**Kick-off: search drone for fire and rescue services**

Several national fire and rescue services are buying jointly by framework tender. They need a small fixed-wing drone that takes off and lands vertically and is flown by live video (FPV). It is delivered with a carrying case. Crews must search a valley from a forest clearing, where there is no room for a runway. We plan for 3,000 sets a year.

What the tender asks:

- Take-off and landing within a clear patch 3 m square.
- Wing span 1.2 m.
- Payload 1.2 kg, carried inside.
- At most 3.5 kg ready to fly, without payload.
- 16 minutes of flight on one battery, most of it spent covering ground.
- The services keep their batteries: six-cell lithium polymer, 22.2 V, 5 Ah, 50 x 155 x 50 mm, 750 g, with XT90 plugs.
- The pilot's camera is their standard 19 mm unit with a 14 mm lens.
- The whole aircraft travels in one case that fits a vehicle locker of 750 x 550 x 300 mm. Batteries travel separately.
- One person has it ready to fly within 10 minutes of opening the case.
- A depot with hand tools and a soldering iron can change any motor, servo or speed controller.
- Air temperature up to 40 °C.
- A red light on the left and a green one on the right.

Tenders are scored mainly on price. The factory cost must stay under 600 euros a set with case, without battery and radio, with tooling spread over three years.

We have our own machining, laser, sheet metal, printing, composites and electronics assembly shops. Outside we can call on moulders of plastics, rubber and particle foam, die casters, extruders, spring makers and the usual model-aircraft suppliers.

---

Positions are in mm: x from the centre line, y aft from the nose, z up from the tail boom's axis.

**1. What 16 minutes and 4.7 kg demand**
- At the limits the aircraft weighs 3.5 + 1.2 = 4.7 kg, or 46 N.
- The battery holds 22.2 V x 5 Ah = 111 Wh. Using 80 % of it over 0.27 h allows a mean of 330 W.
- Hovering on three 254 mm propellers takes 513 W ideally, about 1,030 W at 50 % efficiency. That lasts 5 minutes, so a pure multicopter of this size loses.
- On a wing at 18 m/s, with an assumed lift-to-drag ratio of 8 and 45 % drive efficiency, it needs 46 / 8 x 18 / 0.45 = 230 W. Two minutes of hover and fourteen on the wing average 330 W.

**2. Three rotors, two of which tilt**
- Four fixed lifting rotors and a pusher would need no tilt joints, but add two 84 g motors with controllers and their price.
- A tail-sitter needs no tilt either, but its camera looks at the sky in hover.
- So two front rotors (x ±214, y 117) tilt forward for cruise, and a fixed one at y 680 only lifts. Equal thrusts centre at (2 x 117 + 680) / 3 = y 305, where the battery sets the balance.
- The payload at y 240 moves the balance 17 mm forward, or 20 mm if it fills its room, whose middle is at y 227. Each front rotor then carries 16 N.

**3. Rotor drive**
- The motors are 3110 outrunners of 640 rpm/V, giving 60 / (2π x 640) = 0.0149 N m per ampere: 0.30 N m lasting at 20 A, 0.42 N m at 28 A.
- With a 10 x 6 inch propeller I estimate 17.6 N lasting and 24.7 N at full throttle, against the 16 N needed. The motors' own ball bearings carry the propellers.
- Controllers are rated 35 A for the 28 A peak.

**4. Tilt joint: the servo is the structure**
- The thrust line crosses the tilt axis, so thrust puts no torque on the servo. Motor and propeller, 0.12 kg at 35 mm, need about 0.04 N m, plus the disc's side drag. The servo gives 0.5 N m lasting and 1.5 N m stalled.
- A plate and two aluminium arms straddle the metal servo case. One arm sits on the spline, the other on a 3 x 7 x 3 ball bearing, so the output shaft isn't a cantilever.
- Travel is 10° back to 95° forward. Tilting the front rotors about 2° in opposite senses balances the odd rotor's torque; the rest steers yaw.
- Full thrust twists the wing with 24.7 N x 179 mm = 4.4 N m about the front spar. The nacelle's upper saddle therefore runs back to that spar and stands on its sleeve with two forks.

**5. A wing that comes apart for the locker**
- A 1.2 m wing can't enter a 750 mm locker, so each half comes off. The area is about 28 dm², which stalls near 16 m/s at 46 N.
- Two 8 x 6 carbon tubes, 500 long, cross the fuselage. In a 4 g pull-up the root moment is 23 N x 4 x 0.24 m = 22 N m, over 2 x 34 mm³: 320 MPa if both share it, about half of what such tube carries. But the lift acts close to the front one, at y 296, which alone would see 640 MPa. How far the wing spreads the load has to be worked out, and the front tube needs a thicker wall if that is too little.
- The spar sleeves end at x 250. A 6 x 4 carbon tube carries the foam on to x 556. At 4 g it sees 47 N x 0.16 m / 17 mm³ = 440 MPa where the sleeves end, so this is the wing's weakest section if the spars do share, and is to be load-tested either way.
- Two cone-tipped studs push a sprung slide aside, and its hooks drop behind their heads with 1.7 mm of lap. Bolts would be cheaper but slow to fit.

**6. Foam skin, plywood bones**
- Composite shells would be stiffer, but take hours of handwork each. Bead-moulded foam leaves the press finished, so price decides for it. It needs draft and edges at least 3 mm thick.
- Foam can't take point loads. A laser-cut 3 mm plywood frame joins the wing seats, battery, boards and boom, and needs no tooling.

**7. Boom and tail**
- The boom is aluminium tube, 20 x 1. Carbon would save under 30 g, but costs more. Full rear thrust at the socket's mouth gives 24.7 N x 96 mm / 270 mm³ = 9 MPa.
- It slides 147 mm into its socket. An M5 thumb screw pins and clamps it.
- The whole fin turns on a peg, which lets it lift out for packing.

**8. Control surfaces**
- Ailerons and elevator hang on glued rubber profiles, driven by 13 g servos of 0.1 N m lasting and 0.3 N m stalled.
- The elevator at 20 m/s and 20° needs about 0.25 x 245 Pa x 0.022 m² x 0.051 m = 0.07 N m, or 0.055 N m at the servo. The ailerons need about the same.
- The fin's pivot lies within 10 mm of its quarter chord: 7 N x 10 mm = 0.07 N m. Its slotted arm at least passes on the servo's torque throughout ±25°.

**9. Power and wiring**
- Three motors at 28 A and the electronics draw 88 A at most, in short bursts, only 2 A under the XT90 plug's 90 A peak. The 28 A rest on an estimated propeller, so they are to be measured, and the throttle limited if they are exceeded.
- Without a main fuse a short could set the pack on fire, but one that opened in flight would cut all rotors. The power board's is rated 125 A: loaded to 75 % it carries 94 A, above the bursts. At an assumed 0.03 ohm a short draws 25.2 / 0.03 = 840 A, nearly seven times its rating.
- Each wing has one plug for power and signals, and the boom has its own pair. Two 6 V converters each feed one wing's servos and one tail servo, so a stalled servo leaves the other side alive.
- Motor leads hang in a slack loop round the tilt joint.
- Vents in nose, tail cone and nacelles, and a heat sink on the rear controller, are for the 40 °C.

**10. The case**
- The 586 mm fuselage sets its length. Fuselage, boom, tail, fin and spars lie in the base, the wings one over the other in the lid. It measures 680 x about 491 x 264 shut.
- The foam has no seat for the three propellers. As batteries travel separately, they lie one over the other in the empty battery bay, under its straps. They are 254 mm long, where 292 - 33 = 259 are free between the camera's lead and the board tray, and 3 x 15 = 45 high, where the battery has 50. The lower two are turned 8° to pass beside the battery's plug. The payload's guard rides on top, under its own strap.

**Making, at 3,000 a year**
- Bead foam: shells, nose, hatches, wings, surfaces, case. Wings and tailplane part on the chord plane, shells and fin on the centre plane, hatches at the sill; slides form the wings' bores. Bay covers and pads are die-cut from sheet.
- Injection moulding: glass-filled nylon for nacelles, ribs, seats, tail mount, horns and propellers; ASA for vents, grip and latch housings; acetal for wing latches; polycarbonate for lenses. Thin walls and draft.
- Laser-cut plywood: side plates, trays, formers, receiver shelf, lead guard.
- Aluminium: arms and plates milled, studs and bush turned, boom and socket sawn from tube, rear motor clamp from extrusions.
- Cut from extruded profile: rubber surface hinges, polypropylene case hinges.
- Wire: latch springs and pushrods.
- Own electronics assembly: power board, flight controller, light boards.
- Bought: motors, servos, controllers, carbon tube, magnets, plugs, main fuse, camera, receivers, screws.

**Assembly**
1. Glue the plywood frame with its seats, boom socket and boards, and the payload's strap under the battery tray; close the shells and nose round it.
2. Slide the loom, sleeves and stiffener into each wing; add rib, servo, aileron, light and lens.
3. Glue on the upper nacelle with servo and controller, screw on the lower half, then build up the tilt cage and motor.
4. Wire the boom and clamp on its motor; close the tail mount round its servos.
5. In the field: boom, tail, fin, spars, wings, battery, lead guard with any load, propellers, and only then the battery's plug and the hatches.

For service the lower nacelles and upper tail shell unscrew, and the rear controller lies under its own hatch.

**Check against the brief**
- 3 m patch: to be tested, above all in wind.
- Span: met, 1,200 mm.
- Payload: thrust to be tested. The room behind the battery is only 75 mm long and crossed by the battery's leads, and the battery can then no longer slide aft for balance. A load that chafed those leads could short the pack where the fuse on board can't help, so a plywood guard, 48 wide and 34 high, bridges them and carries it. The load must end with the guard at y 258, or it bars the battery's plug, which goes in last. That leaves 62 x 98 x 59 mm on top of the guard, about 0.36 litre, so 1.2 kg must be dense: 3.3 kg a litre. This stays open: the services must tell us what they carry before moulds are ordered, and for lighter goods the bay must grow. The camera's lead runs under the tray, out of the load's way.
- Mass: 2.77 kg budgeted; to be weighed.
- 16 minutes: to be tested.
- Battery and camera: met. Bay, straps and XT90 plug suit the 50 x 155 x 50 mm pack; the camera's forks take 19 mm, and the lens has a 14.6 mm opening for its 14.
- Case size: met, 680 x 491 x 264 in 750 x 550 x 300 mm. Whole aircraft inside: met, with the propellers in the battery bay.
- 10 minutes: to be tested. Propellers, tail clamp and fin need a spanner and hex keys.
- Depot repair: missed for the aileron servos, which are glued in and must be prised out. They need a clamp that is screwed from below to plywood glued in the bay. Only about 4 mm lie between servo and cover, and the light's lead crosses them, so the clamp's shape and the lead's way have to be worked out together. The others come free once screws, plugs, solder joints or adhesive pads are undone.
- 40 °C: to be tested.
- Lights: met, a red board and lens in the left wing tip, green ones in the right.
- Cost: not costed. Parts, hours and tooling over 9,000 sets must be summed against the 600 euros before moulds are ordered. Foam skins, untooled plywood, three motors and the aluminium boom serve it.

Weak spots: losing one rotor in hover loses the aircraft. In hover the controller must therefore keep it below 40 m and 5 m/s, and stop all rotors once it tips past 60°, for which I assume 0.5 s; the model holds no such settings yet. Unloaded, two rotors at full thrust can by then have added 2 x 24.7 N / 2.77 kg x 0.5 s = 9 m/s, and the fall lasts another 2.9 s: 14 m/s x 3.4 s = 48 m. The manual must keep everyone 60 m clear of the hovering aircraft, which drop trials must confirm; can crews do so in a forest clearing? That is a question for the services. On the way to wing flight it is faster: loaded, at the 16 m/s stall speed, the same sum gives 21 m/s x 3.4 s = 71 m, so a longer clear path has to be laid down for that stretch before release. In cruise the propellers reach 40 mm below the belly, so it can't land on its wing unharmed. The stopped rear propeller drags. Motors, servos and vents aren't sealed against rain; if the buyers want to fly in it, the servos need seals, the motors coated windings and stainless bearings, and the vents baffles that still let the cooling air through. If the main fuse opened in flight, all rotors would stop. Whether it carries the 88 A bursts on a hot day, and breaks a short in time, is to be tested.

The model below has no clamps for the aileron servos yet; they must be in before moulds are ordered. The fuse's test, the drop trials and the clear path for the change to wing flight hold up the release.

design.py (build123d, millimetres) builds the pieces and their assembly, and ends with product, the parts list, where each made piece names the folder of its shop programs. Its other words: bodies: what moves as one, the first standing still; joins: how the copies of a body hold; joints: a tree, each at 0 in the pose drawn; stops: copies that meet at the end of a range; loops: pins that close a linkage; followers: pushed along until they touch; springs: their two ends; cables: drawn only; order: each copy with the way it comes from, and how far; show: about six seconds of the product at work; beside: lies by the product; limbs: a latch, tab or flap that bends as part of its piece; yearly: how many are made in a year; spec: the ratings, loads, sizes and flows of such a product; drives: what moves each axis; tools: tool points with their payload; balances: it walks, flies, swims or balances. Part 1 of 4:

FILE: design.py
"""Tilt-rotor VTOL aeroplane of 1.2 m span, with its carrying case.

The airframe's sizes count x from the centre line (left wing +x), y aft from the nose and z up from the boom's axis.
"""

import math
from bisect import bisect
from functools import cache
from itertools import accumulate

from build123d import *


SIDES = (1, -1)  # left, right
BELLY = 64  # the boom's axis above the floor
DRAFT, FOAM_DRAFT = 1, 1.5
PLAY = 0.2  # round a piece that is glued into foam or plywood
PLY = 3
PILOT, CLEAR = 1.7, 2.5  # for the 2.2 tapping screws
SHEET_R, COVER_R = 2, 3  # corners of die-cut pieces

# Fuselage: y, half width, bottom, top, fullness of the section
POD = [(-2, 48, -36, 21, 5.2), (8, 50, -40, 25.5, 5.1), (34, 54.5, -49, 36.5, 4.5), (61, 59, -55, 45, 4.1), (96, 64, -60, 53.5, 4),
       (160, 70, -63, 65, 3.8), (230, 73, -BELLY, 72, 3.8), (300, 73, -BELLY, 74, 3.8), (370, 68, -59, 70, 3.7), (440, 57, -48, 60, 3.5),
       (500, 44, -36, 48, 3.2), (545, 30, -24, 31, 2.7), (572, 20, -17, 19, 2.2), (586, 14, -14, 14, 2)]
POD_WALL, BAY_HALF, BAY_Y = 11, 49, (24, 503)
THIN_WALL, HATCH_PANEL = 7, (114, 246, 20, 90)  # between the frame's beds the walls are thinned to save weight
SHELL_PANELS = [(114, 216, -27, 23), (84, 232, -70, -40), (262, 400, -38, -12), (448, 496, -60, -8)]  # from y, to y, from z, to z
BELLY_PANEL, BELLY_PANEL_HALF = (240, 432, -70, -20), 45
NOSE_SEAM, SEAM = 76, 0.4
BROW = [(9, 34), (1, 6), (4, -12), (16, -32), (44, -58)]  # y, z of the nose's facets from the side
BROW_PLAN = [(36, 0), (64, 22)]
CHIN_GROOVE, CHIN_GROOVE_X = [(0, -23), (13, -23), (62, -59), (0, -59)], (17, 34)
SILL = [(96, 30), (185, 30), (215, 44), (440, 44)]  # y, z of the hatches' lower edge
MAIN_HATCH = [(90, 96), (90, 310), (35, 310), (25, 353)]  # half outlines
REAR_HATCH = [(90, 290), (90, 399), (37, 399), (33, 431)]
TONGUE_W, TONGUE_Y, TONGUE_Z, TONGUE_TOP = 40, (89, 106), 34, (40.6, 42.3)  # its top lies against the deck
MAGNET_D, MAGNET_T = 6, 3
MAGNETS_MAIN, MAGNETS_REAR = [(57, 124, SILL[0][1]), (60, 294, SILL[-1][1])], [(59, 330, SILL[-1][1]), (55, 384, SILL[-1][1])]
SIDE_RECESS = [(55, 62), (63, 110), (75, 110), (75, 62)]
SIDE_RECESS_Z = (-14, 3)
PITOT_Y, PITOT_D = 80, 4
GRIP_Y, GRIP_Z, GRIP_L, GRIP_W, GRIP_H, GRIP_T = 290, 73, 46, 13, 14, 2.4
GRIP_LEGS, GRIP_LEG_W, FRAME_Z, FRAME_T = (-14, 14), 8, 63, 1.5
FRAME_W, FRAME_L = 34, 76
VENT_W, VENT_L, VENT_T = 33, 31, 1.4
NOSE_VENT_AT = Location((0, 46.5, 39.2), (17.5, 0, 0))
REAR_VENT_AT = Location((0, 480, 51.2), (-11.5, 0, 0))
CAMERA_Z, CAMERA_W, CAMERA_Y, LENS_D = -11, 19, 12, 14  # 19 mm micro FPV camera
NOSE_PLATE_Y, NOSE_PLATE_T = 12, 1.5
NOSE_PLATE = [(36, 4.5), (36, -12), (27, -25), (12, -31)]  # half outlines of its rim and its front
NOSE_PLATE_FRONT = [(13, 0), (13, -14), (10, -20), (5, -23)]

# Frame inside the fuselage
SIDE_PLATE = [(238, -48), (330, -48), (408, -35), (408, 41), (256, 41), (256, -8), (238, -22)]
BATTERY_TRAY_Y, BATTERY_TRAY_Z, BATTERY_TRAY_HALF, BATTERY_TAB = (77, 286), -35, 53, (250, 275)
BOARD_TRAY_Y, BOARD_TRAY_Z, BOARD_TABS = (292, 441), -28, ((305, 330), (370, 395))
FORMERS = {"front": (441, 90, 92, 6), "rear": (500, 68, 68, 5)}  # y, width, height, z of the middle
FORMER_TAB = 24
BATTERY, BATTERY_Y = (50, 155, 50), 118  # slides aft along its tray to set the balance
PAYLOAD_Y = 240  # behind the battery, where it is strapped down through slots of its own
STRAP_YS, STRAP_W, STRAP_T = (120, 160, 200, PAYLOAD_Y), 20, 1.5
GUARD_HALF, GUARD_Y, GUARD_H, GUARD_TAB = 24, (200, 258), 34, (214, 226)  # a bridge over the battery's leads, which carries the payload; it comes out to change the battery
STACK_Y, STACK_PITCH, STACK_HOLE, STACK_LOW, STACK_HIGH, PCB = 334, 30.5, 3.2, 8, 15, 1.6  # 30.5 flight controller pattern
POWER_BOARD, CONTROLLER = (80, 76), (54, 58)
POWER_PADS, PAD_PITCH, PAD_HOLE, LINK_X = {"left": (34.5, 22), "right": (-34.5, 22), "rear": (0, 33.5)}, 10, 2.9, -25
SERVO_OUTLET, TAIL_OUTLET_X = (34.5, -7), -22  # the power board's sockets for a wing's servos and for the tail's
PORTS = {"left": (27, 2), "right": (-27, 2), "boom": (-2.5, 29), "satellite": (14, 29), "radio": (-17.5, 29), "camera": (17, -29), "power": (-14, -29)}  # the middles of the sockets' mouths
XT90, XT90_PITCH, XT90_HOLE, XT90_L, XT90_SOCKET_L, XT90_Y = (20.9, 10.2), 10.9, 3.8, 22, 13, 284
MAIN_FUSE, MAIN_FUSE_AT = (10, 12, 6), (-5, -14)  # on the power board, behind the battery plug's plus pole
RADIO_AT, PAD = (-24, 405), (10, 24, 2)
REAR_ESC_Y, REAR_LEAD_AT, HEAT_SINK, SINK_FINS = 402, (22, 408), (14, 28, 5), 5
SHELF_W, SHELF_L, SHELF_Z = 30, 29, 33  # lifts the compass away from the power leads

# Wing: its edges and chord plane, counted from the root's leading edge
ROOT_X, ROOT_LE, ROOT_TE, ROOT_Z = 54, 223, 512, 17
LE_SWEEP, TE_SWEEP, DIHEDRAL, INCIDENCE = 3.5, 9.4, 1.1, 1.75
THICKNESS, CAMBER = 0.115, 0.02
EDGE = 3  # trailing edges, the thinnest foam that fills
WING_TIP = [(566, 0, 0, 1), (578, 1, 0, 0.97), (587, 5, 26, 0.9), (594, 14, 56, 0.78), (598, 26, 84, 0.62), (600, 42, 104, 0.45)]  # x, cut off at the front, at the rear, share of thickness
ROOT_BEND, ROOT_TAIL, ROOT_BEVEL = 412, (37, 516), 8  # behind the rib the root follows the fuselage
RIB_Y, RIB_BAND, RIB_T = (255, ROOT_BEND), 15, 1.8
SPAR_YS, SPAR_Z, SPAR_D, SPAR_L, SLEEVE_D, SLEEVE_L = (296, 371), 18.5, 8, 500, 10, 194.5
WING_STIFFENER, WING_STIFFENER_Y, WING_STIFFENER_Z = (6, 4, 500), 278, 24.5  # a carbon tube beside the front sleeve runs on and carries the outer wing
STUD_YS, STUD_D, STUD_NECK, STUD_HEAD, STUD_TIP, STUD_LAND = (270, 389), 8, 4, 7.6, 3, 0.6
STUD_STEPS, STUD_THREAD, STUD_SHANK, STUD_RELIEF = (5, 9.6, 16.5), 4, 6, 1.4  # ends of collar, neck and cone; the cone's flank is 20 degrees
TOMMY_D, TOMMY_Z = 2, 2.3  # the cross hole that the stud is tightened by
PLUG_Y, PLUG_HOLES, PLUG_DEPTH, PLUG_BODY, POWER_PIN = 339, 33.3, 8.1, (27, 10), 6.85  # D-sub shell A, 7W2
SEAT_Y, SEAT_Z, SEAT_T = (256, 408), (-3, 40), 2
LATCH_T, LATCH_Z, LATCH_LEAD, LATCH_POST, LATCH_TRAVEL, LATCH_RIM = 3.8, 33, 6, (6, 5), 3, 3
LATCH_POSTS = [(y - LATCH_LEAD, z) for z in (LATCH_Z, 2 * SPAR_Z - LATCH_Z) for y in STUD_YS]  # above and below each hook, so the studs can't cock the slide
SPRING_D, SPRING_WIRE, SPRING_L = 3.6, 0.4, 13
AILERON_X, AILERON_Y = (255, 557), (418, 363)  # the ends of the hinge line
HINGE_GAP, HINGE_VEE, END_GAP = 1, 28, 2.5
FLAP_X, FLAP_END_Y, FLAP_SEAM = (80, 244), 466, (2.5, 1.2)  # a seam in the underside marks where a flap may be cut free
STRIP_W, STRIP_T, STRIP_LEG = 18, 0.5, 4.5
COVER, COVERS = (58, 40, 3), [(174, 302), (145, 373), (382, 328)]
TUNNEL_W, TUNNEL_Z, DUCT_W, DUCT_Z, CHANNEL = 22, (13, 30.5), 14, 21, (3.5, 6.5)  # wire ways
WING_HOLLOWS = [((305, 362, 11.5, 28), 185), ((258, 271, 13, 27), 170)]  # section and outer end; the first takes the plugs of the leads and joins the bays to the tunnel
LEAD, LEAD_L, LEAD_PITCH, LEAD_PIN, WING_LEADS = (7.6, 2.5), 14, 2.54, 0.7, [(154, 310), (154, 319)]  # three-pole servo plugs
AILERON_ROD_X, AILERON_SERVO_Y, AILERON_SERVO_Z = 406, 322, 25
LENS_X, LENS_END, LENS_DEPTH = 545, 325, 2.8
LIGHT_BOARD, LIGHT_X, LIGHT_WAY = (24, 7, 1), 560, (27, 2)  # the slot runs on outboard, so the outer lamp lights the lens round the tip

# Nacelle and tilt joint
MOTOR_X, TILT_Y, TILT_Z, TILT_RANGE = 214, 117, 23, (-10, 95)
TILT_SERVO, TILT_NOSE, TILT_SPLINE, TILT_TEETH = (24, 45, 20), 10, 5.9, 25
TILT_SCREW_X, TILT_SCREW_Y = 9, 145
NACELLE_Y, NACELLE_SPLIT, NACELLE_HALF, NACELLE_WALL = (138, 268), 20, 14.4, 1.8
KEEL_HALF, KEEL_Z = 6.4, 7
SADDLE_TOP = [(27, 215), (27, 268), (14.5, 299)]  # half outlines on the wing
SADDLE_BOTTOM = [(27, 215), (26, 262), (17, 276)]
NACELLE_SCREWS = [(side * x, y) for x, y in ((10.6, 214), (19.5, 256)) for side in SIDES]
SADDLE_BITE, POST_HOLE = 0.3, 6.8  # the screws draw both saddles into the foam, and the posts are tight in it
FORK_X, FORK_T, FORK_Y = 11.4, 2, (289, 297.8)  # two forks under the upper saddle stand on the front spar's sleeve
ESC, ESC_Y, GAP_PAD, ESC_PLUG_Y, NACELLE_LEAD_AT = (15, 32, 6), 182, (14, 30, 0.5), 214, (10, 184)
CAGE_HALF, CAGE_L, CAGE_RISE, CAGE_PLATE_T, CAGE_ARM_T, CAGE_EYE, CAGE_SCREW_Y = 14, 32, 15.5, 4, 3, 7, 12.5
BEARING_D, BEARING_RING, BEARING_SEAT = 7, 4.3, 6.99  # 683

# Motor 3110 and propeller 10 x 6
MOTOR_D, MOTOR_H, MOTOR_BASE, MOTOR_FOOT, STATOR_D, STATOR_H, MOTOR_CIRCLE, SHAFT_D, SHAFT_L = 37, 25, 32, 4.5, 31, 10, 19, 5, 16
RING_Z, MOTOR_HOLE_D, MOTOR_SINK, SHAFT_ROOM = (5.2, 19), 3.2, 6.8, 8
PROP_PITCH, PROP_STALL, HUB_D, HUB_H, HUB_BORE, BLADE_RISE = 152.4, 33, 13.5, 8, 5.02, 3.5
BLADE = [(4, 10, 4.2), (12, 11, 4), (20, 15, 3.3), (30, 22, 2.8), (42, 26, 2.5), (56, 24.5, 2.2), (72, 21.5, 1.9), (88, 18, 1.6), (104, 14, 1.3), (118, 10, 1.1), (127, 6, 1)]  # radius, chord, thickness
BLADE_EDGE = 0.75

# Boom
BOOM_D, BOOM_WALL, BOOM_Y = 20, 1, (436, 856)
SOCKET_D, SOCKET_Y = 22.23, (BOOM_Y[0], 584)  # 7/8 inch tube
END_CAP_D, END_CAP_FLOOR, END_CAP_L, END_CAP_FLANGE, NOSE_KEY_L = 25.6, 4, 14, (31, 2), 12
LOCK_Y, LOCK_Z, LOCK_L, LOCK_POST, LOCK_RING, LOCK_INSERT = 529, 36, 14, 10, 26.2, 6
LOCK_D, LOCK_PITCH, LOCK_SCREW_L, DOG_D, DOG_L = 5, 0.8, 30, 3.5, 3  # the screw's dog point pins the boom, and its shoulder clamps it into the socket
KEY_W, KEY_L, KEY_Z, LEAD_HOLE_Y, LEAD_HOLE_D = 4, 8, 8, 708, 8
CARRIER_FLANGE, CARRIER_L, GATE_FLAT, CARRIER_SEAT = 1.2, 5, 0.3, 3
XT30, MR30, MR30_PITCH, MR30_Z, SIGNAL, SIGNAL_Z, PLUG_L = (10.2, 5.2), (12.6, 5.2), 3.5, 2.5, (7.6, 5), -4, 10
DOWEL_D, DOWEL_L, DOWEL_Y = 3, 10, 8.5  # a spring pin sets the rear motor's saddle on the boom
REAR_Y, SADDLE_H, SADDLE_L, SADDLE_EAR, SADDLE_EAR_H, SADDLE_SCREW_X, SADDLE_SCREW_Y, CLAMP_GAP = 680, 18, 24, 14.5, 6, 12.3, 7, 0.5

# Tail
TAIL_LE, TAIL_TE, TAIL_SWEEP, TAIL_T = 884, 1051, 7.4, (10, 8.5)
TAIL_TIP = [(246, 0, 1), (254, 1.5, 0.97), (261, 6, 0.85), (266, 14, 0.65), (268, 26, 0.4)]  # x, cut off at the front, share of thickness
ELEVATOR_Y, ELEVATOR_HALF, STIFFENER_Y, STIFFENER_D, STIFFENER_L = 1000, 214, 984, 3, 440
TAIL_SPAR, TAIL_SPAR_Y, TAIL_SPAR_Z = (360, 1, 6), 925.75, -4  # a carbon strip on edge at the quarter chord, between the two servos
MOUNT_Y, MOUNT_BODY_Y, MOUNT_HALF, MOUNT_H, MOUNT_WALL, MOUNT_LEAN = 824, (864, 989), 13.6, 13, 1.7, 10
MOUNT_RING, MOUNT_EAR_X, MOUNT_EAR_Y, MOUNT_EAR_H, MOUNT_GAP = (14, 9), 13.8, 828.5, 6.3, 0.3
DIAMOND = [(19, 876), (36, 918), (36, 924), (15, 962)]
MOUNT_SCREW_X, MOUNT_SCREW_Y = 23, 917
RUDDER_SERVO_Y, ELEVATOR_SERVO_Y, FIN_PIVOT, FIN_PIN_Y = 914, 937.5, 966, 901
RUDDER_SLOT, RUDDER_ARM_L, RUDDER_ARM_T, FIN_PIN_D = (11.5, 29.5), 33, 3, 2.5
BUSH_D, BUSH_FLANGE, BUSH_FOOT, BUSH_Z, BUSH_SCREW_D, BUSH_SCREW_Z = 9.5, 12, 6, (-11, -6, 9.4, 11, 26), 2.5, 20
PEG_D, PEG_Z = 4, (-4, 130)
FIN = [(28, 866, 1046, 12), (194, 974, 1104, 8.5)]  # z, leading edge, trailing edge, thickness
FIN_TIP = [(199, 979, 1106, 8), (203, 986, 1107.5, 6.8), (206, 998, 1109, 5), (208, 1020, 1110, 2.5)]
FIN_HEEL, FOOT_T, FOOT_W = ((1003, FIN[0][0]), (1053, 45)), 2, 8
ELEVATOR_HORN_X = -12.5

# Micro servo, its arm, and the links to the surfaces
SERVO_L, SERVO_W, SERVO_AXIS, SERVO_UP, SERVO_DOWN, SERVO_COLLAR = 22.8, 12.2, 6.1, 6.8, 15.9, 4
SERVO_EARS, SERVO_EAR_T, SERVO_HOLES, SERVO_SPLINE, SERVO_TEETH, SERVO_SPLINE_H = 32.3, 2.5, (-19.2, 8.6), 4.8, 21, 3
ARM_R, ARM_T, ARM_Z, ARM_HOLE = 16.5, 1.5, 14.25, 1.8  # hole's radius, thickness, middle above the ears, hole
WIRE_D, WIRE_R, WIRE_STEP, WIRE_TAIL, ROD_THREAD = 1.6, 1.8, 3, 4, 10
BALL_D, BALL_OFFSET, LINK_L, LINK_THREAD = 4.8, 4.4, 15, 6
HORN_BASE, HORN_T, HORN_HOLE, HORN_BOSS, HORN_AFT = (13, 18), 2, (-15, 14), (4.6, 5.8), 17
BACKING = (10, 1.2)

# Case: each half counts x from its middle, y from its front wall and z from its floor
CASE_W, CASE_D, CASE_H, CASE_R, CASE_GAP, LIP_H, LIP_INSET, LIP_END = 680, 488, 132, 26, 4, 6, 12, 428
CASE_AT = Location((740, -890, 0))
BASE_POCKETS = [  # outline, floor
    ([(-316, 92), (-240, 56), (-180, 42), (-128, 32), (150, 32), (194, 42), (250, 42), (300, 56), (316, 72), (316, 140), (300, 168), (206, 184), (218, 210), (314, 206),
      (314, 456), (262, 456), (258, 422), (218, 422), (216, 456), (-62, 456), (-66, 466), (-108, 466), (-112, 458), (-248, 460), (-244, 350), (-260, 172), (-316, 120)], 14),
    ([(-312, 214), (-236, 204), (-226, 366), (-304, 352)], 100),
    ([(-272, 180), (-236, 180), (-236, 392), (-274, 366)], 80),  # the fin's seat
    ([(-308, 376), (-230, 376), (-230, 402), (-308, 402)], 100),
    ([(-304, 439), (-240, 439), (-240, 452), (-304, 452)], 60), ([(200, 439), (250, 439), (250, 452), (200, 452)], 60),  # for the ends of the spars
    ([(204, 20), (252, 20), (252, 50), (204, 50)], CASE_H)]
BASE_BLOCKS = [  # outline, top
    ([(-9, 240), (140, 251), (138, 377), (3, 363)], 100), ([(-139, 241), (-55, 243), (-46, 361), (-109, 355)], 100),
    ([(-270, 190), (-232, 226), (-128, 232), (-100, 335), (-262, 345)], 80), ([(-220, 400), (-197, 408), (-206, 433), (-229, 425)], 100),
    ([(-188, 412), (-163, 421), (-167, 437), (-197, 437)], 100), ([(-68, 410), (-44, 410), (-44, 435), (-66, 435)], 118),
    ([(-7, 408), (73, 408), (73, 436), (-7, 436)], 118), ([(118, 370), (142, 370), (142, 396), (118, 396)], 118), ([(150, 425), (232, 425), (232, 462), (150, 462)], 45),
    ([(-53, 20), (53, 20), (53, 38), (-53, 38)], 126)]
BASE_WELLS = [([(14, 260), (118, 267), (118, 337), (21, 328)], 24), ([(-114, 258), (-76, 262), (-68, 326), (-101, 321)], 40), ([(-246, 252), (-156, 250), (-140, 316), (-236, 320)], 24)]
# Packed with the propellers taken off and laid in the fuselage's battery bay. The base takes the fuselage on its belly, the tail, the fin, the boom and the spars. The lid takes the right wing, upright with its motor in the scallop
# by the hinge and its tip under the shelf, and over it the left wing, upside down with its motor in the far recess. The seats are cut from the modules' own skins.
PACKED_POD = Location((305, 112, BASE_POCKETS[0][1] + BELLY), (0, 0, 90))
LOWER_WING, UPPER_WING = Location((316, -65, 17)), Location((-322, 558, 108), (180, 0, 0))
LID_POCKETS = [([(-300, 38), (-200, 50), (-164, 50), (-150, 62), (-114, 62), (-106, 50), (70, 50), (84, 27), (124, 27), (140, 50), (304, 50), (304, 114), (283, 116), (283, 456), (178, 446),
                 (-84, 446), (-86, 467), (-130, 467), (-132, 446), (-286, 446), (-314, 420), (-314, 100), (-300, 88)], 18),
               ([(262, 386), (300, 394), (300, 456), (272, 456)], 112)]
LID_CORNER = [(256, -8), (280, 24), (350, 24), (350, -8)], 114  # cut down outside each hinge
WING_SHELF, SHELF_LEVELS = [(-312, 275), (-180, 275), (-196, 398), (-312, 398)], (58, 86)
LID_BLOCKS = [([(-244, 436), (-138, 412), (-134, 452), (-236, 452)], 108), ([(-84, 392), (-42, 402), (-42, 452), (-84, 452)], 100),
              ([(-200, 396), (-80, 396), (-80, 417), (-200, 417)], 71), ([(60, 423), (150, 434), (176, 456), (52, 456)], 124),
              ([(-320, 138), (-274, 138), (-274, 198), (-320, 198)], 96),
              ([(-320, 278), (-290, 278), (-290, 378), (-196, 382), (-196, 420), (-320, 420)], SHELF_LEVELS[0]),
              ([(264, 216), (290, 216), (290, 312), (264, 312)], 80), ([(212, 196), (242, 196), (242, 420), (212, 420)], 28), ([(-246, 280), (-216, 280), (-216, 345), (-246, 345)], 42)]
LID_WELLS = [([(-306, 164.5), (-262, 164.5), (-262, 173.5), (-306, 173.5)], 85.5)]  # grips the upper wing's rear stud
BASE_MARKS = [(-166, 24), (66, 22), (280, 26), (-302, 156), (292, 188), (-308, 415), (-48, 476), (256, 474)]  # left by the mould's fillers
LID_MARKS, FILLER_D, FILLER_DEPTH = [(-315, 74), (-132, 49), (45, 33), (316, 98)], 16, 1.5
CASE_HINGE_X, CASE_HINGE, HINGE_WEB = 155, (176, 44, 1.5), 0.5
KEEL_Y, KEEL_H, KEEL_T, BARB, BARB_ZS = 13, 16, 1.4, 0.8, (7, 13)
CASE_LATCH_X, CASE_LATCH, CASE_LATCH_WALL = 228, (40, 25, 44), 2
LEVER_PIVOT, PADDLE_L, PADDLE_T, LEVER_OPEN, LEVER_STOP, CATCH_Y, CATCH_H = (-13, 7), 16.5, 2.8, 96, (0.8, 2.5), 14, 15  # beside the paddle's tip a finger has 14.5
PRONG, PRONG_R, PRONG_Z, PRONG_END = (3, 4.6), 13.5, -8.7, 98
NUB_AT, NUB_R, NUB_H, NUB_BITE, DETENT_R = 92, 1.2, 0.7, 0.45, 1.5  # the prong's end springs past a rib in the housing with about 10 N at the paddle
LEVER_ENDS, FRICTION_RING = (-2.12, -40.8), (2, 1.5)  # an O-ring under the lever keeps it open
HANDLE, HANDLE_Z, HANDLE_RECESS = (250, 27, 4.5), 100, 5.5
FINGER_W, FINGER_Z, FINGER_ROOM = 92, 68, 25  # the pocket is open through the rim
HANDLE_PEG_X, HANDLE_PEG_D, HANDLE_PEG_L, HANDLE_WASHER = 70, 9, 27.1, (30, 4.3, 1)  # the pegs pass through the wall


def tan(degrees):
    return math.tan(math.radians(degrees))


def block(x0, x1, y0, y1, z0, z1):
    return Solid.make_box(x1 - x0, y1 - y0, z1 - z0, Plane((x0, y0, z0)))


def pin(d, start, end, end_d=None):
    """A cylinder or cone between two points."""
    way = Vector(end) - Vector(start)
    plane = Plane(start, z_dir=way)
    return Solid.make_cylinder(d / 2, way.length, plane) if end_d is None else Solid.make_cone(d / 2, end_d / 2, way.length, plane)


def pilot(mouth, end):
    """A deep cored hole for a tapping screw, with draft."""
    return pin(PILOT + 0.1, mouth, end, PILOT + 0.1 - 0.02 * (Vector(end) - Vector(mouth)).length)


def side_plane(x):
    """Sketches on it are in y and z, and extrude toward +x."""
    return Plane.YZ.offset(x)


def cross_plane(y):
    """Sketches on it are in x and z, and extrude forward."""
    return Plane.XZ.offset(-y)


def whole(half):
    """An outline from its half at +x."""
    return [*half, *((-x, y) for x, y in reversed(half))]


def rectangle(u0, u1, v0, v1):
    return [(u0, v0), (u1, v0), (u1, v1), (u0, v1)]


def prism(plane, outline, depth, radius=0.0, taper=0.0):
    """An outline with round corners, extruded with draft."""
    with BuildPart() as body:
        with BuildSketch(plane) as sketch:
            Polygon(*outline, align=None)
            if radius:
                fillet(sketch.vertices(), radius)
        extrude(amount=depth, taper=taper)
    return body.part


def serration(d, teeth):
    """The outline of a servo's spline."""
    return [((d / 2 - 0.25 * (k % 2)) * math.cos(k * math.pi / teeth), (d / 2 - 0.25 * (k % 2)) * math.sin(k * math.pi / teeth)) for k in range(2 * teeth)]


def mirrored(piece):
    with BuildPart() as other:
        add(piece)
        mirror(about=Plane.YZ, mode=Mode.REPLACE)
    return other.part


def facing(origin, z_dir, x_dir=None):
    return Location(Plane(origin, x_dir=x_dir, z_dir=z_dir))


def opposite(place, symmetric="y"):
    """The place on the right side of a piece that is symmetric in its own y (or x)."""
    plane, flip = Plane(place), lambda v: Vector(-v.X, v.Y, v.Z)
    return facing(flip(plane.origin), flip(plane.z_dir), flip(plane.x_dir) * (1 if symmetric == "y" else -1))


def both(*places, symmetric="y"):
    return [*places, *(opposite(place, symmetric) for place in places)]


# ---------------------------------------------------------------- skins

def evened(rows, count):
    """Rows at even steps along curves that pass through the given ones without overshooting."""
    steps = [math.hypot(b[0] - a[0], max(abs(v - u) for u, v in zip(a[1:4], b[1:4]))) for a, b in zip(rows, rows[1:])]
    rates = [[(v - u) / h for u, v in zip(a, b)] for a, b, h in zip(rows, rows[1:], steps)]
    slopes = [rates[0], *([2 * p * q / (p + q) if p * q > 0 else 0 for p, q in zip(a, b)] for a, b in zip(rates, rates[1:])), rates[-1]]
    run, out = [0, *accumulate(steps)], []
    for i in range(count):
        k = min(bisect(run, s := run[-1] * i / (count - 1)) - 1, len(steps) - 1)
        t, h = (s - run[k]) / steps[k], steps[k]
        out.append([(1 + 2 * t) * (1 - t) ** 2 * a + t * (1 - t) ** 2 * h * p + t * t * (3 - 2 * t) * b + t * t * (t - 1) * h * q
                    for a, b, p, q in zip(rows[k], rows[k + 1], slopes[k], slopes[k + 1])])
    return out


def pod_section(y, half, low, high, full):
    """A superellipse across the fuselage."""
    mid, edges, spans = (low + high) / 2, [], 14
    for rise in (high - mid, low - mid):
        turns = [k * math.pi / 400 for k in range(401)]
        fine = [Vector(half * math.copysign(abs(math.cos(t)) ** (2 / full), math.cos(t)), y, mid + rise * (math.sin(t) ** (2 / full) if 0 < k < 400 else 0)) for k, t in enumerate(turns)]
        run = [0, *accumulate((b - a).length for a, b in zip(fine, fine[1:]))]
        spots = [(bisect(run, s := run[-1] * k / spans) - 1, s) for k in range(1, spans)]
        points = [fine[0], *(fine[i] + (fine[i + 1] - fine[i]) * ((s - run[i]) / (run[i + 1] - run[i])) for i, s in spots), fine[-1]]
        ways = [Vector(0, 0, math.copysign(run[-1] / spans, rise) * way) for way in SIDES]
        edges.append(Edge.make_spline(points, ways, parameters=list(range(spans + 1)), scale=False))
    return Wire(edges)


@cache
def pod(wall=0.0):
    """The fuselage's skin, or what lies that far inside it."""
    rows = [(y, half - wall, low + wall, high - wall, full) for y, half, low, high, full in POD if not wall or 5 < y < 560]
    return Solid.make_loft([pod_section(*row) for row in evened(rows, 26 if wall else 40)])


@cache
def pod_room():
    with BuildPart() as room:
        add(pod(POD_WALL))
        add(prism(side_plane(-BAY_HALF), [(BAY_Y[0], -22), (70, -56), (BAY_Y[1], -56), (BAY_Y[1], 100), (BAY_Y[0], 100)], 2 * BAY_HALF), mode=Mode.INTERSECT)
    return room.part


def panels(outlines, half=100):
    """What is taken from the fuselage's wall within these outlines, seen from the side."""
    return [pod(THIN_WALL) & block(-half, half, *outline) for outline in outlines]


def foil_height(share, chord, thick, camber, side):
    """A NACA four-digit section's upper (1) or lower (-1) face above its chord."""
    half = 5 * thick * (0.2969 * share ** 0.5 - 0.126 * share - 0.3516 * share ** 2 + 0.2843 * share ** 3 - 0.1036 * share ** 4) + share * EDGE / 2
    crest = 0.4
    return camber * chord * (1 - ((share - crest) / (crest if share < crest else 1 - crest)) ** 2) + side * half


def foil(front, rear, thick, camber, point, grow=0.0):
    """A section from front to rear, grown all round; point(along, height) sets it in space."""
    shares = [(k / 10) ** 2 for k in range(11)]
    line = [Vector(front + s * (rear - front), foil_height(s, rear - front, thick, camber, side)) for side, run in ((1, shares[:0:-1]), (-1, shares)) for s in run]
    ways = [(line[min(k + 1, len(line) - 1)] - line[max(k - 1, 0)]).normalized() for k in range(len(line))]
    points = [point(p.X + way.Y * grow, p.Y - way.X * grow) for p, way in zip(line, ways)]
    return Wire([Edge.make_spline(points, parameters=list(range(len(points)))), Edge.make_line(points[-1], points[0])])


def wing_le(x):
    return ROOT_LE + (x - ROOT_X) * tan(LE_SWEEP)


def wing_te(x):
    return ROOT_TE - (x - ROOT_X) * tan(TE_SWEEP)


def chord_z(x, y):
    return ROOT_Z + (x - ROOT_X) * tan(DIHEDRAL) - (y - ROOT_LE) * tan(INCIDENCE)


def wing_z(x, y, side):
    chord = wing_te(x) - wing_le(x)
    return chord_z(x, y) + foil_height((y - wing_le(x)) / chord, chord, THICKNESS * chord, CAMBER, side)


def wing_face(x, y, side):
    """A frame on the wing's upper or lower face, with z upward."""
    across, along = Vector(20, 0, wing_z(x + 10, y, side) - wing_z(x - 10, y, side)), Vector(0, 10, wing_z(x, y + 5, side) - wing_z(x, y - 5, side))
    return facing((x, y, wing_z(x, y, side)), across.cross(along), across)


def wing_section(x, front=0.0, rear=0.0, share=1.0, grow=0.0, at=None):
    le, te = wing_le(x) + front, wing_te(x) - rear
    return foil(le, te, THICKNESS * (te - le) * share, CAMBER * share, lambda y, h: Vector(x if at is None else at, y, chord_z(x, y) + h), grow)


@cache
def wing_panel(x0, x1, grow=0.0):
    return Solid.make_loft([wing_section(x, grow=grow) for x in (x0, x1)], ruled=True)


@cache
def wing_skin():
    with BuildPart() as skin:
        add(wing_panel(ROOT_TAIL[0] - 3, WING_TIP[0][0]))
        add(Solid.make_loft([wing_section(*row) for row in WING_TIP]))
    return skin.part


def root_prism(x0, grow0, x1, grow1, of=ROOT_X):
    """The root's section carried straight along the span, with draft."""
    return Solid.make_loft([wing_section(of, grow=grow0, at=x0), wing_section(of, grow=grow1, at=x1)], ruled=True)


def inboard_of_root():
    return prism(Plane.XY.offset(-20), [(0, 180), (ROOT_X + ROOT_BEVEL + 2, ROOT_LE - 2), (ROOT_X, ROOT_LE + ROOT_BEVEL), (ROOT_X, ROOT_BEND), ROOT_TAIL, (ROOT_TAIL[0], 540), (0, 540)], 80)


def tail_le(x):
    return TAIL_LE + abs(x) * tan(TAIL_SWEEP)


def tail_thick(x):
    return TAIL_T[0] + (TAIL_T[1] - TAIL_T[0]) * abs(x) / TAIL_TIP[0][0]


def tail_z(x, y):
    return foil_height((y - tail_le(x)) / (TAIL_TE - tail_le(x)), 0, tail_thick(x), 0, 1)


def tail_section(x, front=0.0, share=1.0, grow=0.0):
    return foil(tail_le(x) + front, TAIL_TE, tail_thick(x) * share, 0, lambda y, h: Vector(x, y, h), grow)


@cache
def tail_panel(half, grow=0.0):
    return Solid.make_loft([tail_section(x, grow=grow) for x in (-half, 0, half)], ruled=True)


@cache
def tail_skin():
    with BuildPart() as skin:
        add(tail_panel(TAIL_TIP[0][0]))
        for side in SIDES:
            add(Solid.make_loft([tail_section(side * x, front, share) for x, front, share in TAIL_TIP]))
    return skin.part


def fin_section(z, front, rear, thick):
    return foil(front, rear, thick, 0, lambda y, h: Vector(h, y, z))


# ---------------------------------------------------------------- places that follow from the sizes

def hinge_y(x):
    return AILERON_Y[0] + (AILERON_Y[1] - AILERON_Y[0]) * (x - AILERON_X[0]) / (AILERON_X[1] - AILERON_X[0])


def hinge_frame(start, end, slope):
    """On a hinge line in the lower skin: x along it, y aft."""
    along = (Vector(end) - Vector(start)).normalized()
    return facing(start, along.cross(Vector(0, 1, slope)), along)


AILERON_ENDS = [Vector(x, y, wing_z(x, y, -1) + 0.5) for x, y in zip(AILERON_X, AILERON_Y)]
AILERON_HINGE = hinge_frame(*AILERON_ENDS, 0.02)
AILERON_L = (AILERON_ENDS[1] - AILERON_ENDS[0]).length
ELEVATOR_HINGE = hinge_frame(*((side * ELEVATOR_HALF, ELEVATOR_Y, 0.7 - tail_z(0, ELEVATOR_Y)) for side in (-1, 1)), 0.04)
STRIP_LENGTHS = {"aileron": round(AILERON_L) - 14, "elevator": 2 * ELEVATOR_HALF - 14}
AILERON_HORN_Y = hinge_y(AILERON_ROD_X) + HORN_AFT + 2
AILERON_HORN = Location((AILERON_ROD_X + BALL_OFFSET, AILERON_HORN_Y, wing_z(AILERON_ROD_X, AILERON_HORN_Y, 1) - 1), (-8, 0, 0))
AILERON_BACKING = AILERON_HORN * Pos(0, 0, -11.4)
AILERON_SERVO = facing((AILERON_ROD_X - WIRE_STEP - ARM_Z, AILERON_SERVO_Y, AILERON_SERVO_Z), (1, 0, 0), (0, -1, 0))
AILERON_ARM = facing(AILERON_SERVO.position, (1, 0, 0), (0, 0, 1))
AILERON_BALL = AILERON_HORN * facing((-BALL_OFFSET, *HORN_HOLE), (-1, 0, 0))
TAIL_SERVO_Z = MOUNT_H - SERVO_UP
RUDDER_SERVO = Location((0, RUDDER_SERVO_Y, TAIL_SERVO_Z), (0, 0, 90))
ELEVATOR_SERVO = Location((0, ELEVATOR_SERVO_Y, TAIL_SERVO_Z), (0, 0, -90))
ELEVATOR_ARM = Location(ELEVATOR_SERVO.position, (0, 0, 180))
ELEVATOR_HORN = Location((ELEVATOR_HORN_X, ELEVATOR_Y + HORN_AFT, TAIL_SERVO_Z + ARM_Z - WIRE_STEP - HORN_HOLE[1]))
ELEVATOR_BACKING = ELEVATOR_HORN * Pos(0, 0, -6)
ELEVATOR_BALL = ELEVATOR_HORN * facing((-BALL_OFFSET, *HORN_HOLE), (-1, 0, 0))
TAIL_EAR_YS = [(servo * Pos(x, 0, 0)).position.Y for servo in (RUDDER_SERVO, ELEVATOR_SERVO) for x in SERVO_HOLES]


def rod_frame(arm, ball, side):
    """A pushrod's place (origin in the arm's hole, x toward the ball, z along the cranked end) and its length to the ball."""
    hole, leg = (arm * Pos(ARM_R, 0, ARM_Z)).position, Plane(arm).z_dir * side
    run = ball.position - hole - leg * WIRE_STEP
    return facing(hole, leg, run), run.length


AILERON_ROD, AILERON_ROD_L = rod_frame(AILERON_ARM, AILERON_BALL, 1)
ELEVATOR_ROD, ELEVATOR_ROD_L = rod_frame(ELEVATOR_ARM, ELEVATOR_BALL, -1)
BAY_TOPS = (28, 23, AILERON_SERVO_Z + SERVO_W / 2)
COVER_PLACES = [wing_face(x, y, -1) for x, y in COVERS]
LIGHT_AT = Location((LIGHT_X, wing_le(LIGHT_X) + LENS_DEPTH + 0.5 + LIGHT_BOARD[1] / 2, chord_z(LIGHT_X, wing_le(LIGHT_X)) - 1), (0, 0, LE_SWEEP))
TILT = Location((MOTOR_X, TILT_Y, TILT_Z))
MOTOR_HOLES = [(x * MOTOR_CIRCLE / 8 ** 0.5, y * MOTOR_CIRCLE / 8 ** 0.5) for x in SIDES for y in SIDES]
SADDLE_HOLES = [(x * SADDLE_SCREW_X, y * SADDLE_SCREW_Y) for x in SIDES for y in SIDES]
STACK_HOLES = [(x * STACK_PITCH / 2, y * STACK_PITCH / 2) for x in SIDES for y in SIDES]
PLUG_SCREW_YS = [PLUG_Y + side * PLUG_HOLES / 2 for side in SIDES]
SEAT_X = ROOT_X - SEAT_T
LATCH_X = SEAT_X - PLY - PLAY - LATCH_T  # its inner face
SILL_Z, MAGNETS = SILL[-1][1], [(side * x, y, z) for x, y, z in MAGNETS_MAIN + MAGNETS_REAR for side in SIDES]
TRAY_TOP = BOARD_TRAY_Z + PLY
GUARD_SLOTS = [rectangle(*sorted(side * x for x in (GUARD_HALF - PLY - 0.1, GUARD_HALF + 0.1)), GUARD_TAB[0] - 0.1, GUARD_TAB[1] + 0.1) for side in SIDES]  # in the guard's top and in the battery tray
SATELLITE_AT = Location((0, FORMERS["front"][0] - SHELF_L / 2, SHELF_Z + PLY))
POWER_Z = TRAY_TOP + STACK_LOW
INLET_Y = XT90_Y + XT90_L + 3 - STACK_Y
LEAD_PADS = {(name, pole): (-pole * PAD_PITCH / 2, y) if name == "rear" else (x, y + pole * PAD_PITCH / 2) for name, (x, y) in POWER_PADS.items() for pole in (-1, 1)}  # -1 is plus
CONTROLLER_Z = POWER_Z + PCB + STACK_HIGH
LIGHT_CHANNEL = [(COVERS[2][0] + 20, COVERS[2][1] - 13), (LIGHT_X, wing_le(LIGHT_X) + 10)]


# ---------------------------------------------------------------- fuselage

@cache
def hatch_space(outline, gap=0.0):
    """All above the sill within a hatch's outline, grown by the gap."""
    with BuildPart() as space:
        with BuildSketch() as plan:
            Polygon(*whole(outline), align=None)
            fillet(plan.vertices(), 5)
            if gap:
                offset(amount=gap)
        extrude(amount=100)
        add(prism(side_plane(-100), [(60, SILL[0][1]), *SILL[1:], (SILL[-1][0], 110), (60, 110)], 200), mode=Mode.INTERSECT)
    return space.part


def vent_seat(place, height=12):
    """The recess for a vent, and the air hole under it."""
    return [place * prism(Plane.XY, rectangle(-VENT_W / 2 - PLAY, VENT_W / 2 + PLAY, -VENT_L / 2 - PLAY, VENT_L / 2 + PLAY), height),
            Pos(place.position) * prism(Plane.XY.offset(8), rectangle(-12, 12, -11, 11), -26, 3)]


def side_recess():
    return prism(Plane.XY.offset(SIDE_RECESS_Z[0]), SIDE_RECESS, SIDE_RECESS_Z[1] - SIDE_RECESS_Z[0])


def former_outline(which, grow=0.0):
    _, width, height, z = FORMERS[which]
    return rectangle(-width / 2 - grow, width / 2 + grow, z - height / 2 - grow, z + height / 2 + grow)


@cache
def make_left_shell():
    seat = root_prism(ROOT_TAIL[0] - 3, 0.8, 80, 2, of=ROOT_TAIL[0] - 3) - inboard_of_root()
    with BuildPart() as shell:
        add(pod())
        add(block(0, 100, NOSE_SEAM, 600, -100, 100), mode=Mode.INTERSECT)
        add(pod_room(), mode=Mode.SUBTRACT)
        for outline in (MAIN_HATCH, REAR_HATCH):
            add(hatch_space(tuple(outline)), mode=Mode.SUBTRACT)
        add([seat, side_recess(), *vent_seat(REAR_VENT_AT)], mode=Mode.SUBTRACT)
        add([*panels(SHELL_PANELS), *panels([BELLY_PANEL], BELLY_PANEL_HALF)], mode=Mode.SUBTRACT)
        # beds for the frame
        add(prism(side_plane(0), SIDE_PLATE, SEAT_X), mode=Mode.SUBTRACT)
        add(prism(side_plane(0), rectangle(SEAT_Y[0] - PLAY, SEAT_Y[1] + PLAY, SEAT_Z[0] - PLAY, SEAT_Z[1] + PLAY), ROOT_X + 0.05, 4), mode=Mode.SUBTRACT)
        add(block(0, BATTERY_TRAY_HALF + 0.1, NOSE_SEAM, SIDE_PLATE[0][0], BATTERY_TRAY_Z, BATTERY_TRAY_Z + PLY + PLAY), mode=Mode.SUBTRACT)
        for which, (y, *_) in FORMERS.items():
            add(prism(cross_plane(y + PLY + 0.1), former_outline(which, 0.1), PLY + 0.2, 18), mode=Mode.SUBTRACT)
        add(pin(SOCKET_D + 0.1, (0, BAY_Y[1] - 5, 0), (0, 600, 0)), mode=Mode.SUBTRACT)
        add(pin(LOCK_RING + 2 * PLAY, (0, LOCK_Y - LOCK_L / 2 - PLAY, 0), (0, LOCK_Y + LOCK_L / 2 + PLAY, 0)), mode=Mode.SUBTRACT)
        add(pin(LOCK_POST + 1.2, (0, LOCK_Y, 0), (0, LOCK_Y, 60)), mode=Mode.SUBTRACT)
        add(pin(PITOT_D, (0, PITOT_Y + 2, 20), (0, PITOT_Y + 2, 70)), mode=Mode.SUBTRACT)
        with Locations(*MAGNETS_MAIN, *MAGNETS_REAR):
            Cylinder(MAGNET_D / 2 + 0.05, 2 * MAGNET_T, mode=Mode.SUBTRACT)
    return shell.part


def make_right_shell():
    return mirrored(make_left_shell())


def camera_room():
    """Also lets in the cooling air."""
    return prism(cross_plane(BAY_Y[0] + 12), whole([(31, 0.5), (31, -12), (12, -21.5)]), 30, 1.5)


def make_nose():
    notch = [(NOSE_PLATE[0][0] + PLAY, NOSE_PLATE[0][1] + PLAY), (NOSE_PLATE[1][0] + PLAY, NOSE_PLATE[1][1]), (NOSE_PLATE[2][0] + 1, NOSE_PLATE[2][1]), (NOSE_PLATE[2][0], -60)]
    with BuildPart() as nose:
        add(pod())
        add(prism(side_plane(-100), [(BROW[0][0], 80), *BROW, (BROW[-1][0], -80), (NOSE_SEAM, -80), (NOSE_SEAM, 80)], 200, 5), mode=Mode.INTERSECT)
        add(prism(Plane.XY.offset(-100), whole([*BROW_PLAN, (BROW_PLAN[-1][0], 100)]), 200, 10), mode=Mode.INTERSECT)
        add(pod_room(), mode=Mode.SUBTRACT)
        for side in SIDES:
            add(prism(side_plane(side * CHIN_GROOVE_X[0]), CHIN_GROOVE, side * (CHIN_GROOVE_X[1] - CHIN_GROOVE_X[0])), mode=Mode.SUBTRACT)
        add(prism(cross_plane(NOSE_PLATE_Y), whole(notch), 20), mode=Mode.SUBTRACT)
        add(camera_room(), mode=Mode.SUBTRACT)
        add([side_recess(), mirrored(side_recess()), *vent_seat(NOSE_VENT_AT)], mode=Mode.SUBTRACT)
    return nose.part


def hatch(outline, magnets):
    with BuildPart() as lid:
        add(pod())
        add(hatch_space(tuple(outline), -SEAM), mode=Mode.INTERSECT)
        add(pod_room(), mode=Mode.SUBTRACT)
        with Locations(*[(side * x, y, z) for x, y, z in magnets for side in SIDES]):
            Cylinder(MAGNET_D / 2 + 0.05, 2 * MAGNET_T, mode=Mode.SUBTRACT)
    return lid.part


def make_main_hatch():
    front = MAIN_HATCH[0][1] + SEAM
    with BuildPart() as lid:
        add(hatch(MAIN_HATCH, MAGNETS_MAIN))
        add(panels([HATCH_PANEL], BAY_HALF - 1), mode=Mode.SUBTRACT)
        with BuildSketch(side_plane(0)):  # the tongue that hooks under the bay's front edge
            Polygon((TONGUE_Y[0], TONGUE_Z), (TONGUE_Y[1], TONGUE_Z), (TONGUE_Y[1] + 2, 48), (front - 0.1, 48), (front - 0.1, TONGUE_TOP[1]), (TONGUE_Y[0], TONGUE_TOP[0]), align=None)
        extrude(amount=TONGUE_W / 2, both=True)
        with BuildSketch(Plane.XY.offset(FRAME_Z + FRAME_T)), Locations((0, GRIP_Y)):
            RectangleRounded(FRAME_W + 1, FRAME_L + 1, 5)
        extrude(amount=-12, mode=Mode.SUBTRACT)
        with BuildSketch(Plane.XY.offset(GRIP_Z - 0.15)), Locations((0, GRIP_Y)):
            Rectangle(GRIP_W + 0.6, GRIP_L + 0.6)
        extrude(amount=5, mode=Mode.SUBTRACT)
        with Locations(*[(0, GRIP_Y + y, GRIP_Z) for y in GRIP_LEGS]):
            Box(GRIP_T + 0.8, GRIP_LEG_W + 0.6, 30, mode=Mode.SUBTRACT)
    return lid.part


def make_rear_hatch():
    with BuildPart() as lid:
        add(hatch(REAR_HATCH, MAGNETS_REAR))
        add(hatch_space(tuple(MAIN_HATCH)), mode=Mode.SUBTRACT)
    return lid.part


def base_plate(width, length):
    """A foot for a piece that is moulded across x: it thins from the parting to both edges."""
    return Solid.make_loft([Wire.make_polygon([(x, y, z) for y, z in rectangle(-length / 2 + less, length / 2 - less, less - 0.15, 1.6 - less)])
                            for x, less in ((-width / 2, 0.15), (0, 0), (width / 2, 0.15))], ruled=True)


def make_hatch_grip():
    with BuildPart() as grip:
        add(base_plate(GRIP_W, GRIP_L))
        with BuildSketch(side_plane(0)) as fin:
            Polygon((-20, 1), (8, 1), (23, GRIP_H), (-4, GRIP_H), align=None)
            fillet(fin.vertices().group_by(Axis.Y)[-1], 1.5)
            Polygon((-10, 4.5), (6, 4.5), (13.5, GRIP_H - 3), (-2, GRIP_H - 3), align=None, mode=Mode.SUBTRACT)
            with Locations(*[(y, 1) for y in GRIP_LEGS]):
                Rectangle(GRIP_LEG_W, GRIP_Z - FRAME_Z + 1, align=(Align.CENTER, Align.MAX))
        extrude(amount=GRIP_T / 2, both=True)
    return grip.part


def make_hatch_frame():
    with BuildPart() as frame:
        with BuildSketch():
            RectangleRounded(FRAME_W, FRAME_L, 5)
            with GridLocations(18, 24, 2, 3):
                RectangleRounded(8, 18, 2, mode=Mode.SUBTRACT)
            with Locations(*[(0, y) for y in GRIP_LEGS]):
                Rectangle(GRIP_T + 0.1, GRIP_LEG_W + 0.1, mode=Mode.SUBTRACT)
        extrude(amount=FRAME_T)
    return frame.part


def scoop(inset):
    """The nose vent's hood: steep at the front, running out aft."""
    half, end = VENT_W / 2 - 1.5 - 1.6 * inset, VENT_L / 2 - 1.5
    outlines = [(rectangle(-half, half, -end + 1.4 * inset, end - 3 * inset), VENT_T - 0.2 - inset), (rectangle(-half + 4, half - 4, -6 + inset / 2, -4), 6.5 - inset)]
    return Solid.make_loft([Wire.make_polygon([(x, y, z) for x, y in outline]) for outline, z in outlines], ruled=True)

def make_nose_vent():
    with BuildPart() as vent:
        with BuildSketch():
            RectangleRounded(VENT_W, VENT_L, 1.5)
        extrude(amount=VENT_T)
        add(scoop(0))
        add(scoop(VENT_T), mode=Mode.SUBTRACT)
        with Locations((0, -9.5, 0)):
            Box(16, 4, 20, mode=Mode.SUBTRACT)
    return vent.part


def make_rear_vent():
    with BuildPart() as vent:
        with BuildSketch():
            RectangleRounded(VENT_W, VENT_L, 1.5)
        extrude(amount=VENT_T)
        with BuildSketch(), GridLocations(1, 13, 1, 2):  # a collar round each outlet
            RectangleRounded(23, 8.5, 2)
        extrude(amount=-1.5)
        with BuildSketch(), GridLocations(1, 13, 1, 2):
            RectangleRounded(20.4, 6, 1)
        extrude(amount=5, both=True, mode=Mode.SUBTRACT)
    return vent.part


def nose_bulge(inset):
    """The camera plate's hood, or what lies that far inside it."""
    shrink = lambda half, by: [(x - by, z - math.copysign(by, z - CAMERA_Z) * (z != NOSE_PLATE[1][1])) for x, z in half]
    outlines = [(shrink(NOSE_PLATE, 1.3 * inset), NOSE_PLATE_Y + 0.1 * inset), (shrink(NOSE_PLATE, 0.2 + 1.3 * inset), 7.5 + inset), (shrink(NOSE_PLATE_FRONT, 0.5 * inset), inset)]
    return Solid.make_loft([Wire.make_polygon([(x, y, z) for x, z in whole(half)]) for half, y in outlines], ruled=True)


def make_camera_plate():
    lug = CAMERA_W / 2
    with BuildPart() as plate:
        add(nose_bulge(0))
        add(nose_bulge(NOSE_PLATE_T), mode=Mode.SUBTRACT)
        for side in SIDES:  # forks for the camera's side screws
            add(prism(cross_plane(1), [(side * x, CAMERA_Z + z) for x, z in rectangle(lug - 0.1, lug + 2, -5, 5)], -CAMERA_Y - 8, taper=0.6))
        add(prism(side_plane(-20), [(CAMERA_Y + 3, CAMERA_Z - 1.1), (30, CAMERA_Z - 1.3), (30, CAMERA_Z + 1.3), (CAMERA_Y + 3, CAMERA_Z + 1.1)], 40), mode=Mode.SUBTRACT)
        with BuildSketch(cross_plane(NOSE_PLATE_Y)):
            with Locations((0, CAMERA_Z)):
                Circle(LENS_D / 2 + 0.3)
                RegularPolygon(CAMERA_W / 2 - 0.3, 4)
            for side in SIDES:
                Polygon((side * 20, -3), (side * 31, -2), (side * 30, -12), align=None)
        extrude(amount=20, mode=Mode.SUBTRACT)
    return plate.part


# ---------------------------------------------------------------- frame

def make_side_plate():
    with BuildPart() as plate:
        with BuildSketch(side_plane(0)):
            Polygon(*SIDE_PLATE, align=None)
            with Locations(*[(y, SPAR_Z) for y in SPAR_YS + STUD_YS]):
                Circle(6.1, mode=Mode.SUBTRACT)
            with Locations((PLUG_Y, SPAR_Z)):
                RectangleRounded(41, 13, 2, mode=Mode.SUBTRACT)
            with Locations(*LATCH_POSTS):
                Rectangle(LATCH_POST[0] + 0.5, LATCH_POST[1] + 0.5, mode=Mode.SUBTRACT)
            for (y0, y1), z in ((BATTERY_TAB, BATTERY_TRAY_Z), *((tab, BOARD_TRAY_Z) for tab in BOARD_TABS)):
                Polygon(*rectangle(y0 - 0.1, y1 + 0.1, z - 0.1, z + PLY + 0.1), align=None, mode=Mode.SUBTRACT)
            with Locations((332, -10)), GridLocations(46, 1, 3, 1):
                RectangleRounded(36, 16, 5, mode=Mode.SUBTRACT)
        extrude(amount=PLY)
    return plate.part


def make_battery_tray():
    (front, rear), half, step = BATTERY_TRAY_Y, BATTERY_TRAY_HALF, SIDE_PLATE[0][0] - PLAY
    with BuildPart() as tray:
        with BuildSketch():
            Polygon(*whole([(half, front), (half, step), (BAY_HALF, step), (BAY_HALF, BATTERY_TAB[0]), (SEAT_X, BATTERY_TAB[0]),
                            (SEAT_X, BATTERY_TAB[1]), (BAY_HALF, BATTERY_TAB[1]), (BAY_HALF, rear)]), align=None)
            with Locations(*[(0, y) for y in STRAP_YS]), GridLocations(BATTERY[0] + STRAP_T, 1, 2, 1):
                RectangleRounded(4, STRAP_W + 2, 1.5, mode=Mode.SUBTRACT)
            with Locations((0, (front + rear) / 2)), GridLocations(1, 48, 1, 4):
                RectangleRounded(26, 34, 6, mode=Mode.SUBTRACT)
            with Locations((0, (front + rear) / 2)), GridLocations(78, 48, 2, 4):
                RectangleRounded(12, 34, 5, mode=Mode.SUBTRACT)
            for slot in GUARD_SLOTS:
                Polygon(*slot, align=None, mode=Mode.SUBTRACT)
        extrude(amount=PLY)
    return tray.part


def make_guard_top():
    with BuildPart() as top:
        with BuildSketch():
            Polygon(*rectangle(-GUARD_HALF, GUARD_HALF, *GUARD_Y), align=None)
            for slot in GUARD_SLOTS:
                Polygon(*slot, align=None, mode=Mode.SUBTRACT)
        extrude(amount=PLY)
    return top.part


def make_guard_cheek():
    """Stands on the battery tray; one tab is glued into the guard's top, the other drops into the tray."""
    with BuildPart() as cheek:
        with BuildSketch(side_plane(0)):
            Polygon(*rectangle(*GUARD_Y, 0, GUARD_H - PLY), align=None)
            Polygon(*rectangle(*GUARD_TAB, -PLY, GUARD_H), align=None)
        extrude(amount=PLY)
    return cheek.part


def make_board_tray():
    front, rear = BOARD_TRAY_Y
    tabs = [corner for y0, y1 in BOARD_TABS for corner in ((BAY_HALF, y0), (SEAT_X, y0), (SEAT_X, y1), (BAY_HALF, y1))]
    with BuildPart() as tray:
        with BuildSketch():
            Polygon(*whole([(BAY_HALF, front), *tabs, (BAY_HALF, 410), (38, 414), (32, rear), (FORMER_TAB / 2, rear), (FORMER_TAB / 2, rear + PLY)]), align=None)
            with Locations(*[(x, STACK_Y + y) for x, y in STACK_HOLES]):
                Circle(STACK_HOLE / 2, mode=Mode.SUBTRACT)
            with Locations((0, STACK_Y)), GridLocations(33, 1, 3, 1):
                RectangleRounded(16, 62, 5, mode=Mode.SUBTRACT)
            with Locations((0, 378)):
                RectangleRounded(76, 14, 5, mode=Mode.SUBTRACT)
            with Locations((0, 429)):
                RectangleRounded(46, 14, 5, mode=Mode.SUBTRACT)
        extrude(amount=PLY)
    return tray.part


def make_receiver_shelf():
    with BuildPart() as shelf:
        with BuildSketch():
            Polygon(*whole([(SHELF_W / 2, -SHELF_L), (SHELF_W / 2, 0), (FORMER_TAB / 2, 0), (FORMER_TAB / 2, PLY)]), align=None)
        extrude(amount=PLY)
    return shelf.part


def former(which):
    _, width, height, z = FORMERS[which]
    with BuildPart() as ring:
        with BuildSketch(cross_plane(PLY)):
            with Locations((0, z)):
                RectangleRounded(width, height, 18)
            Circle((END_CAP_D if which == "front" else SOCKET_D) / 2 + 0.05, mode=Mode.SUBTRACT)
            with Locations((0, z)), GridLocations(width / 2 + 11, 1, 2, 1):  # cooling air
                RectangleRounded(width / 2 - 26, height - 44, 3, mode=Mode.SUBTRACT)
            if which == "front":
                with Locations(*[(0, level + PLY / 2) for level in (BOARD_TRAY_Z, SHELF_Z)]):
                    Rectangle(FORMER_TAB + PLAY, PLY + PLAY, mode=Mode.SUBTRACT)
        extrude(amount=PLY)
    return ring.part


def make_front_former():
    return former("front")


def make_rear_former():
    return former("rear")


def make_left_seat_plate():
    (length, height), post = LATCH_POST, SEAT_X - LATCH_X + PLAY
    with BuildPart() as seat:
        add(prism(side_plane(SEAT_X), rectangle(*SEAT_Y, *SEAT_Z), SEAT_T, 4))
        for y in SPAR_YS + STUD_YS:
            add(pin(12, (SEAT_X, y, SPAR_Z), (SEAT_X - PLY, y, SPAR_Z), 11.8))
        for y in PLUG_SCREW_YS:
            add(pin(5.2, (SEAT_X, y, SPAR_Z), (SEAT_X - 4, y, SPAR_Z), 5))
        for y, z in LATCH_POSTS:
            add(prism(side_plane(SEAT_X), rectangle(y - length / 2 - 0.07, y + length / 2 + 0.07, z - height / 2, z + height / 2), -post, taper=0.6))
            add(pin(PILOT, (SEAT_X + 0.5, y, z), (LATCH_X - 1, y, z)), mode=Mode.SUBTRACT)
        with BuildSketch(side_plane(ROOT_X)):
            with Locations(*[(y, SPAR_Z) for y in SPAR_YS + STUD_YS]):
                Circle(SPAR_D / 2 + 0.1)
            with Locations(*[(y, SPAR_Z) for y in PLUG_SCREW_YS]):
                Circle(PILOT / 2)
            with Locations((PLUG_Y, SPAR_Z)):
                RectangleRounded(PLUG_BODY[0] + 0.4, PLUG_BODY[1] + 0.4, 2)
        extrude(amount=-10, mode=Mode.SUBTRACT)
    return seat.part


def make_right_seat_plate():
    return mirrored(make_left_seat_plate())
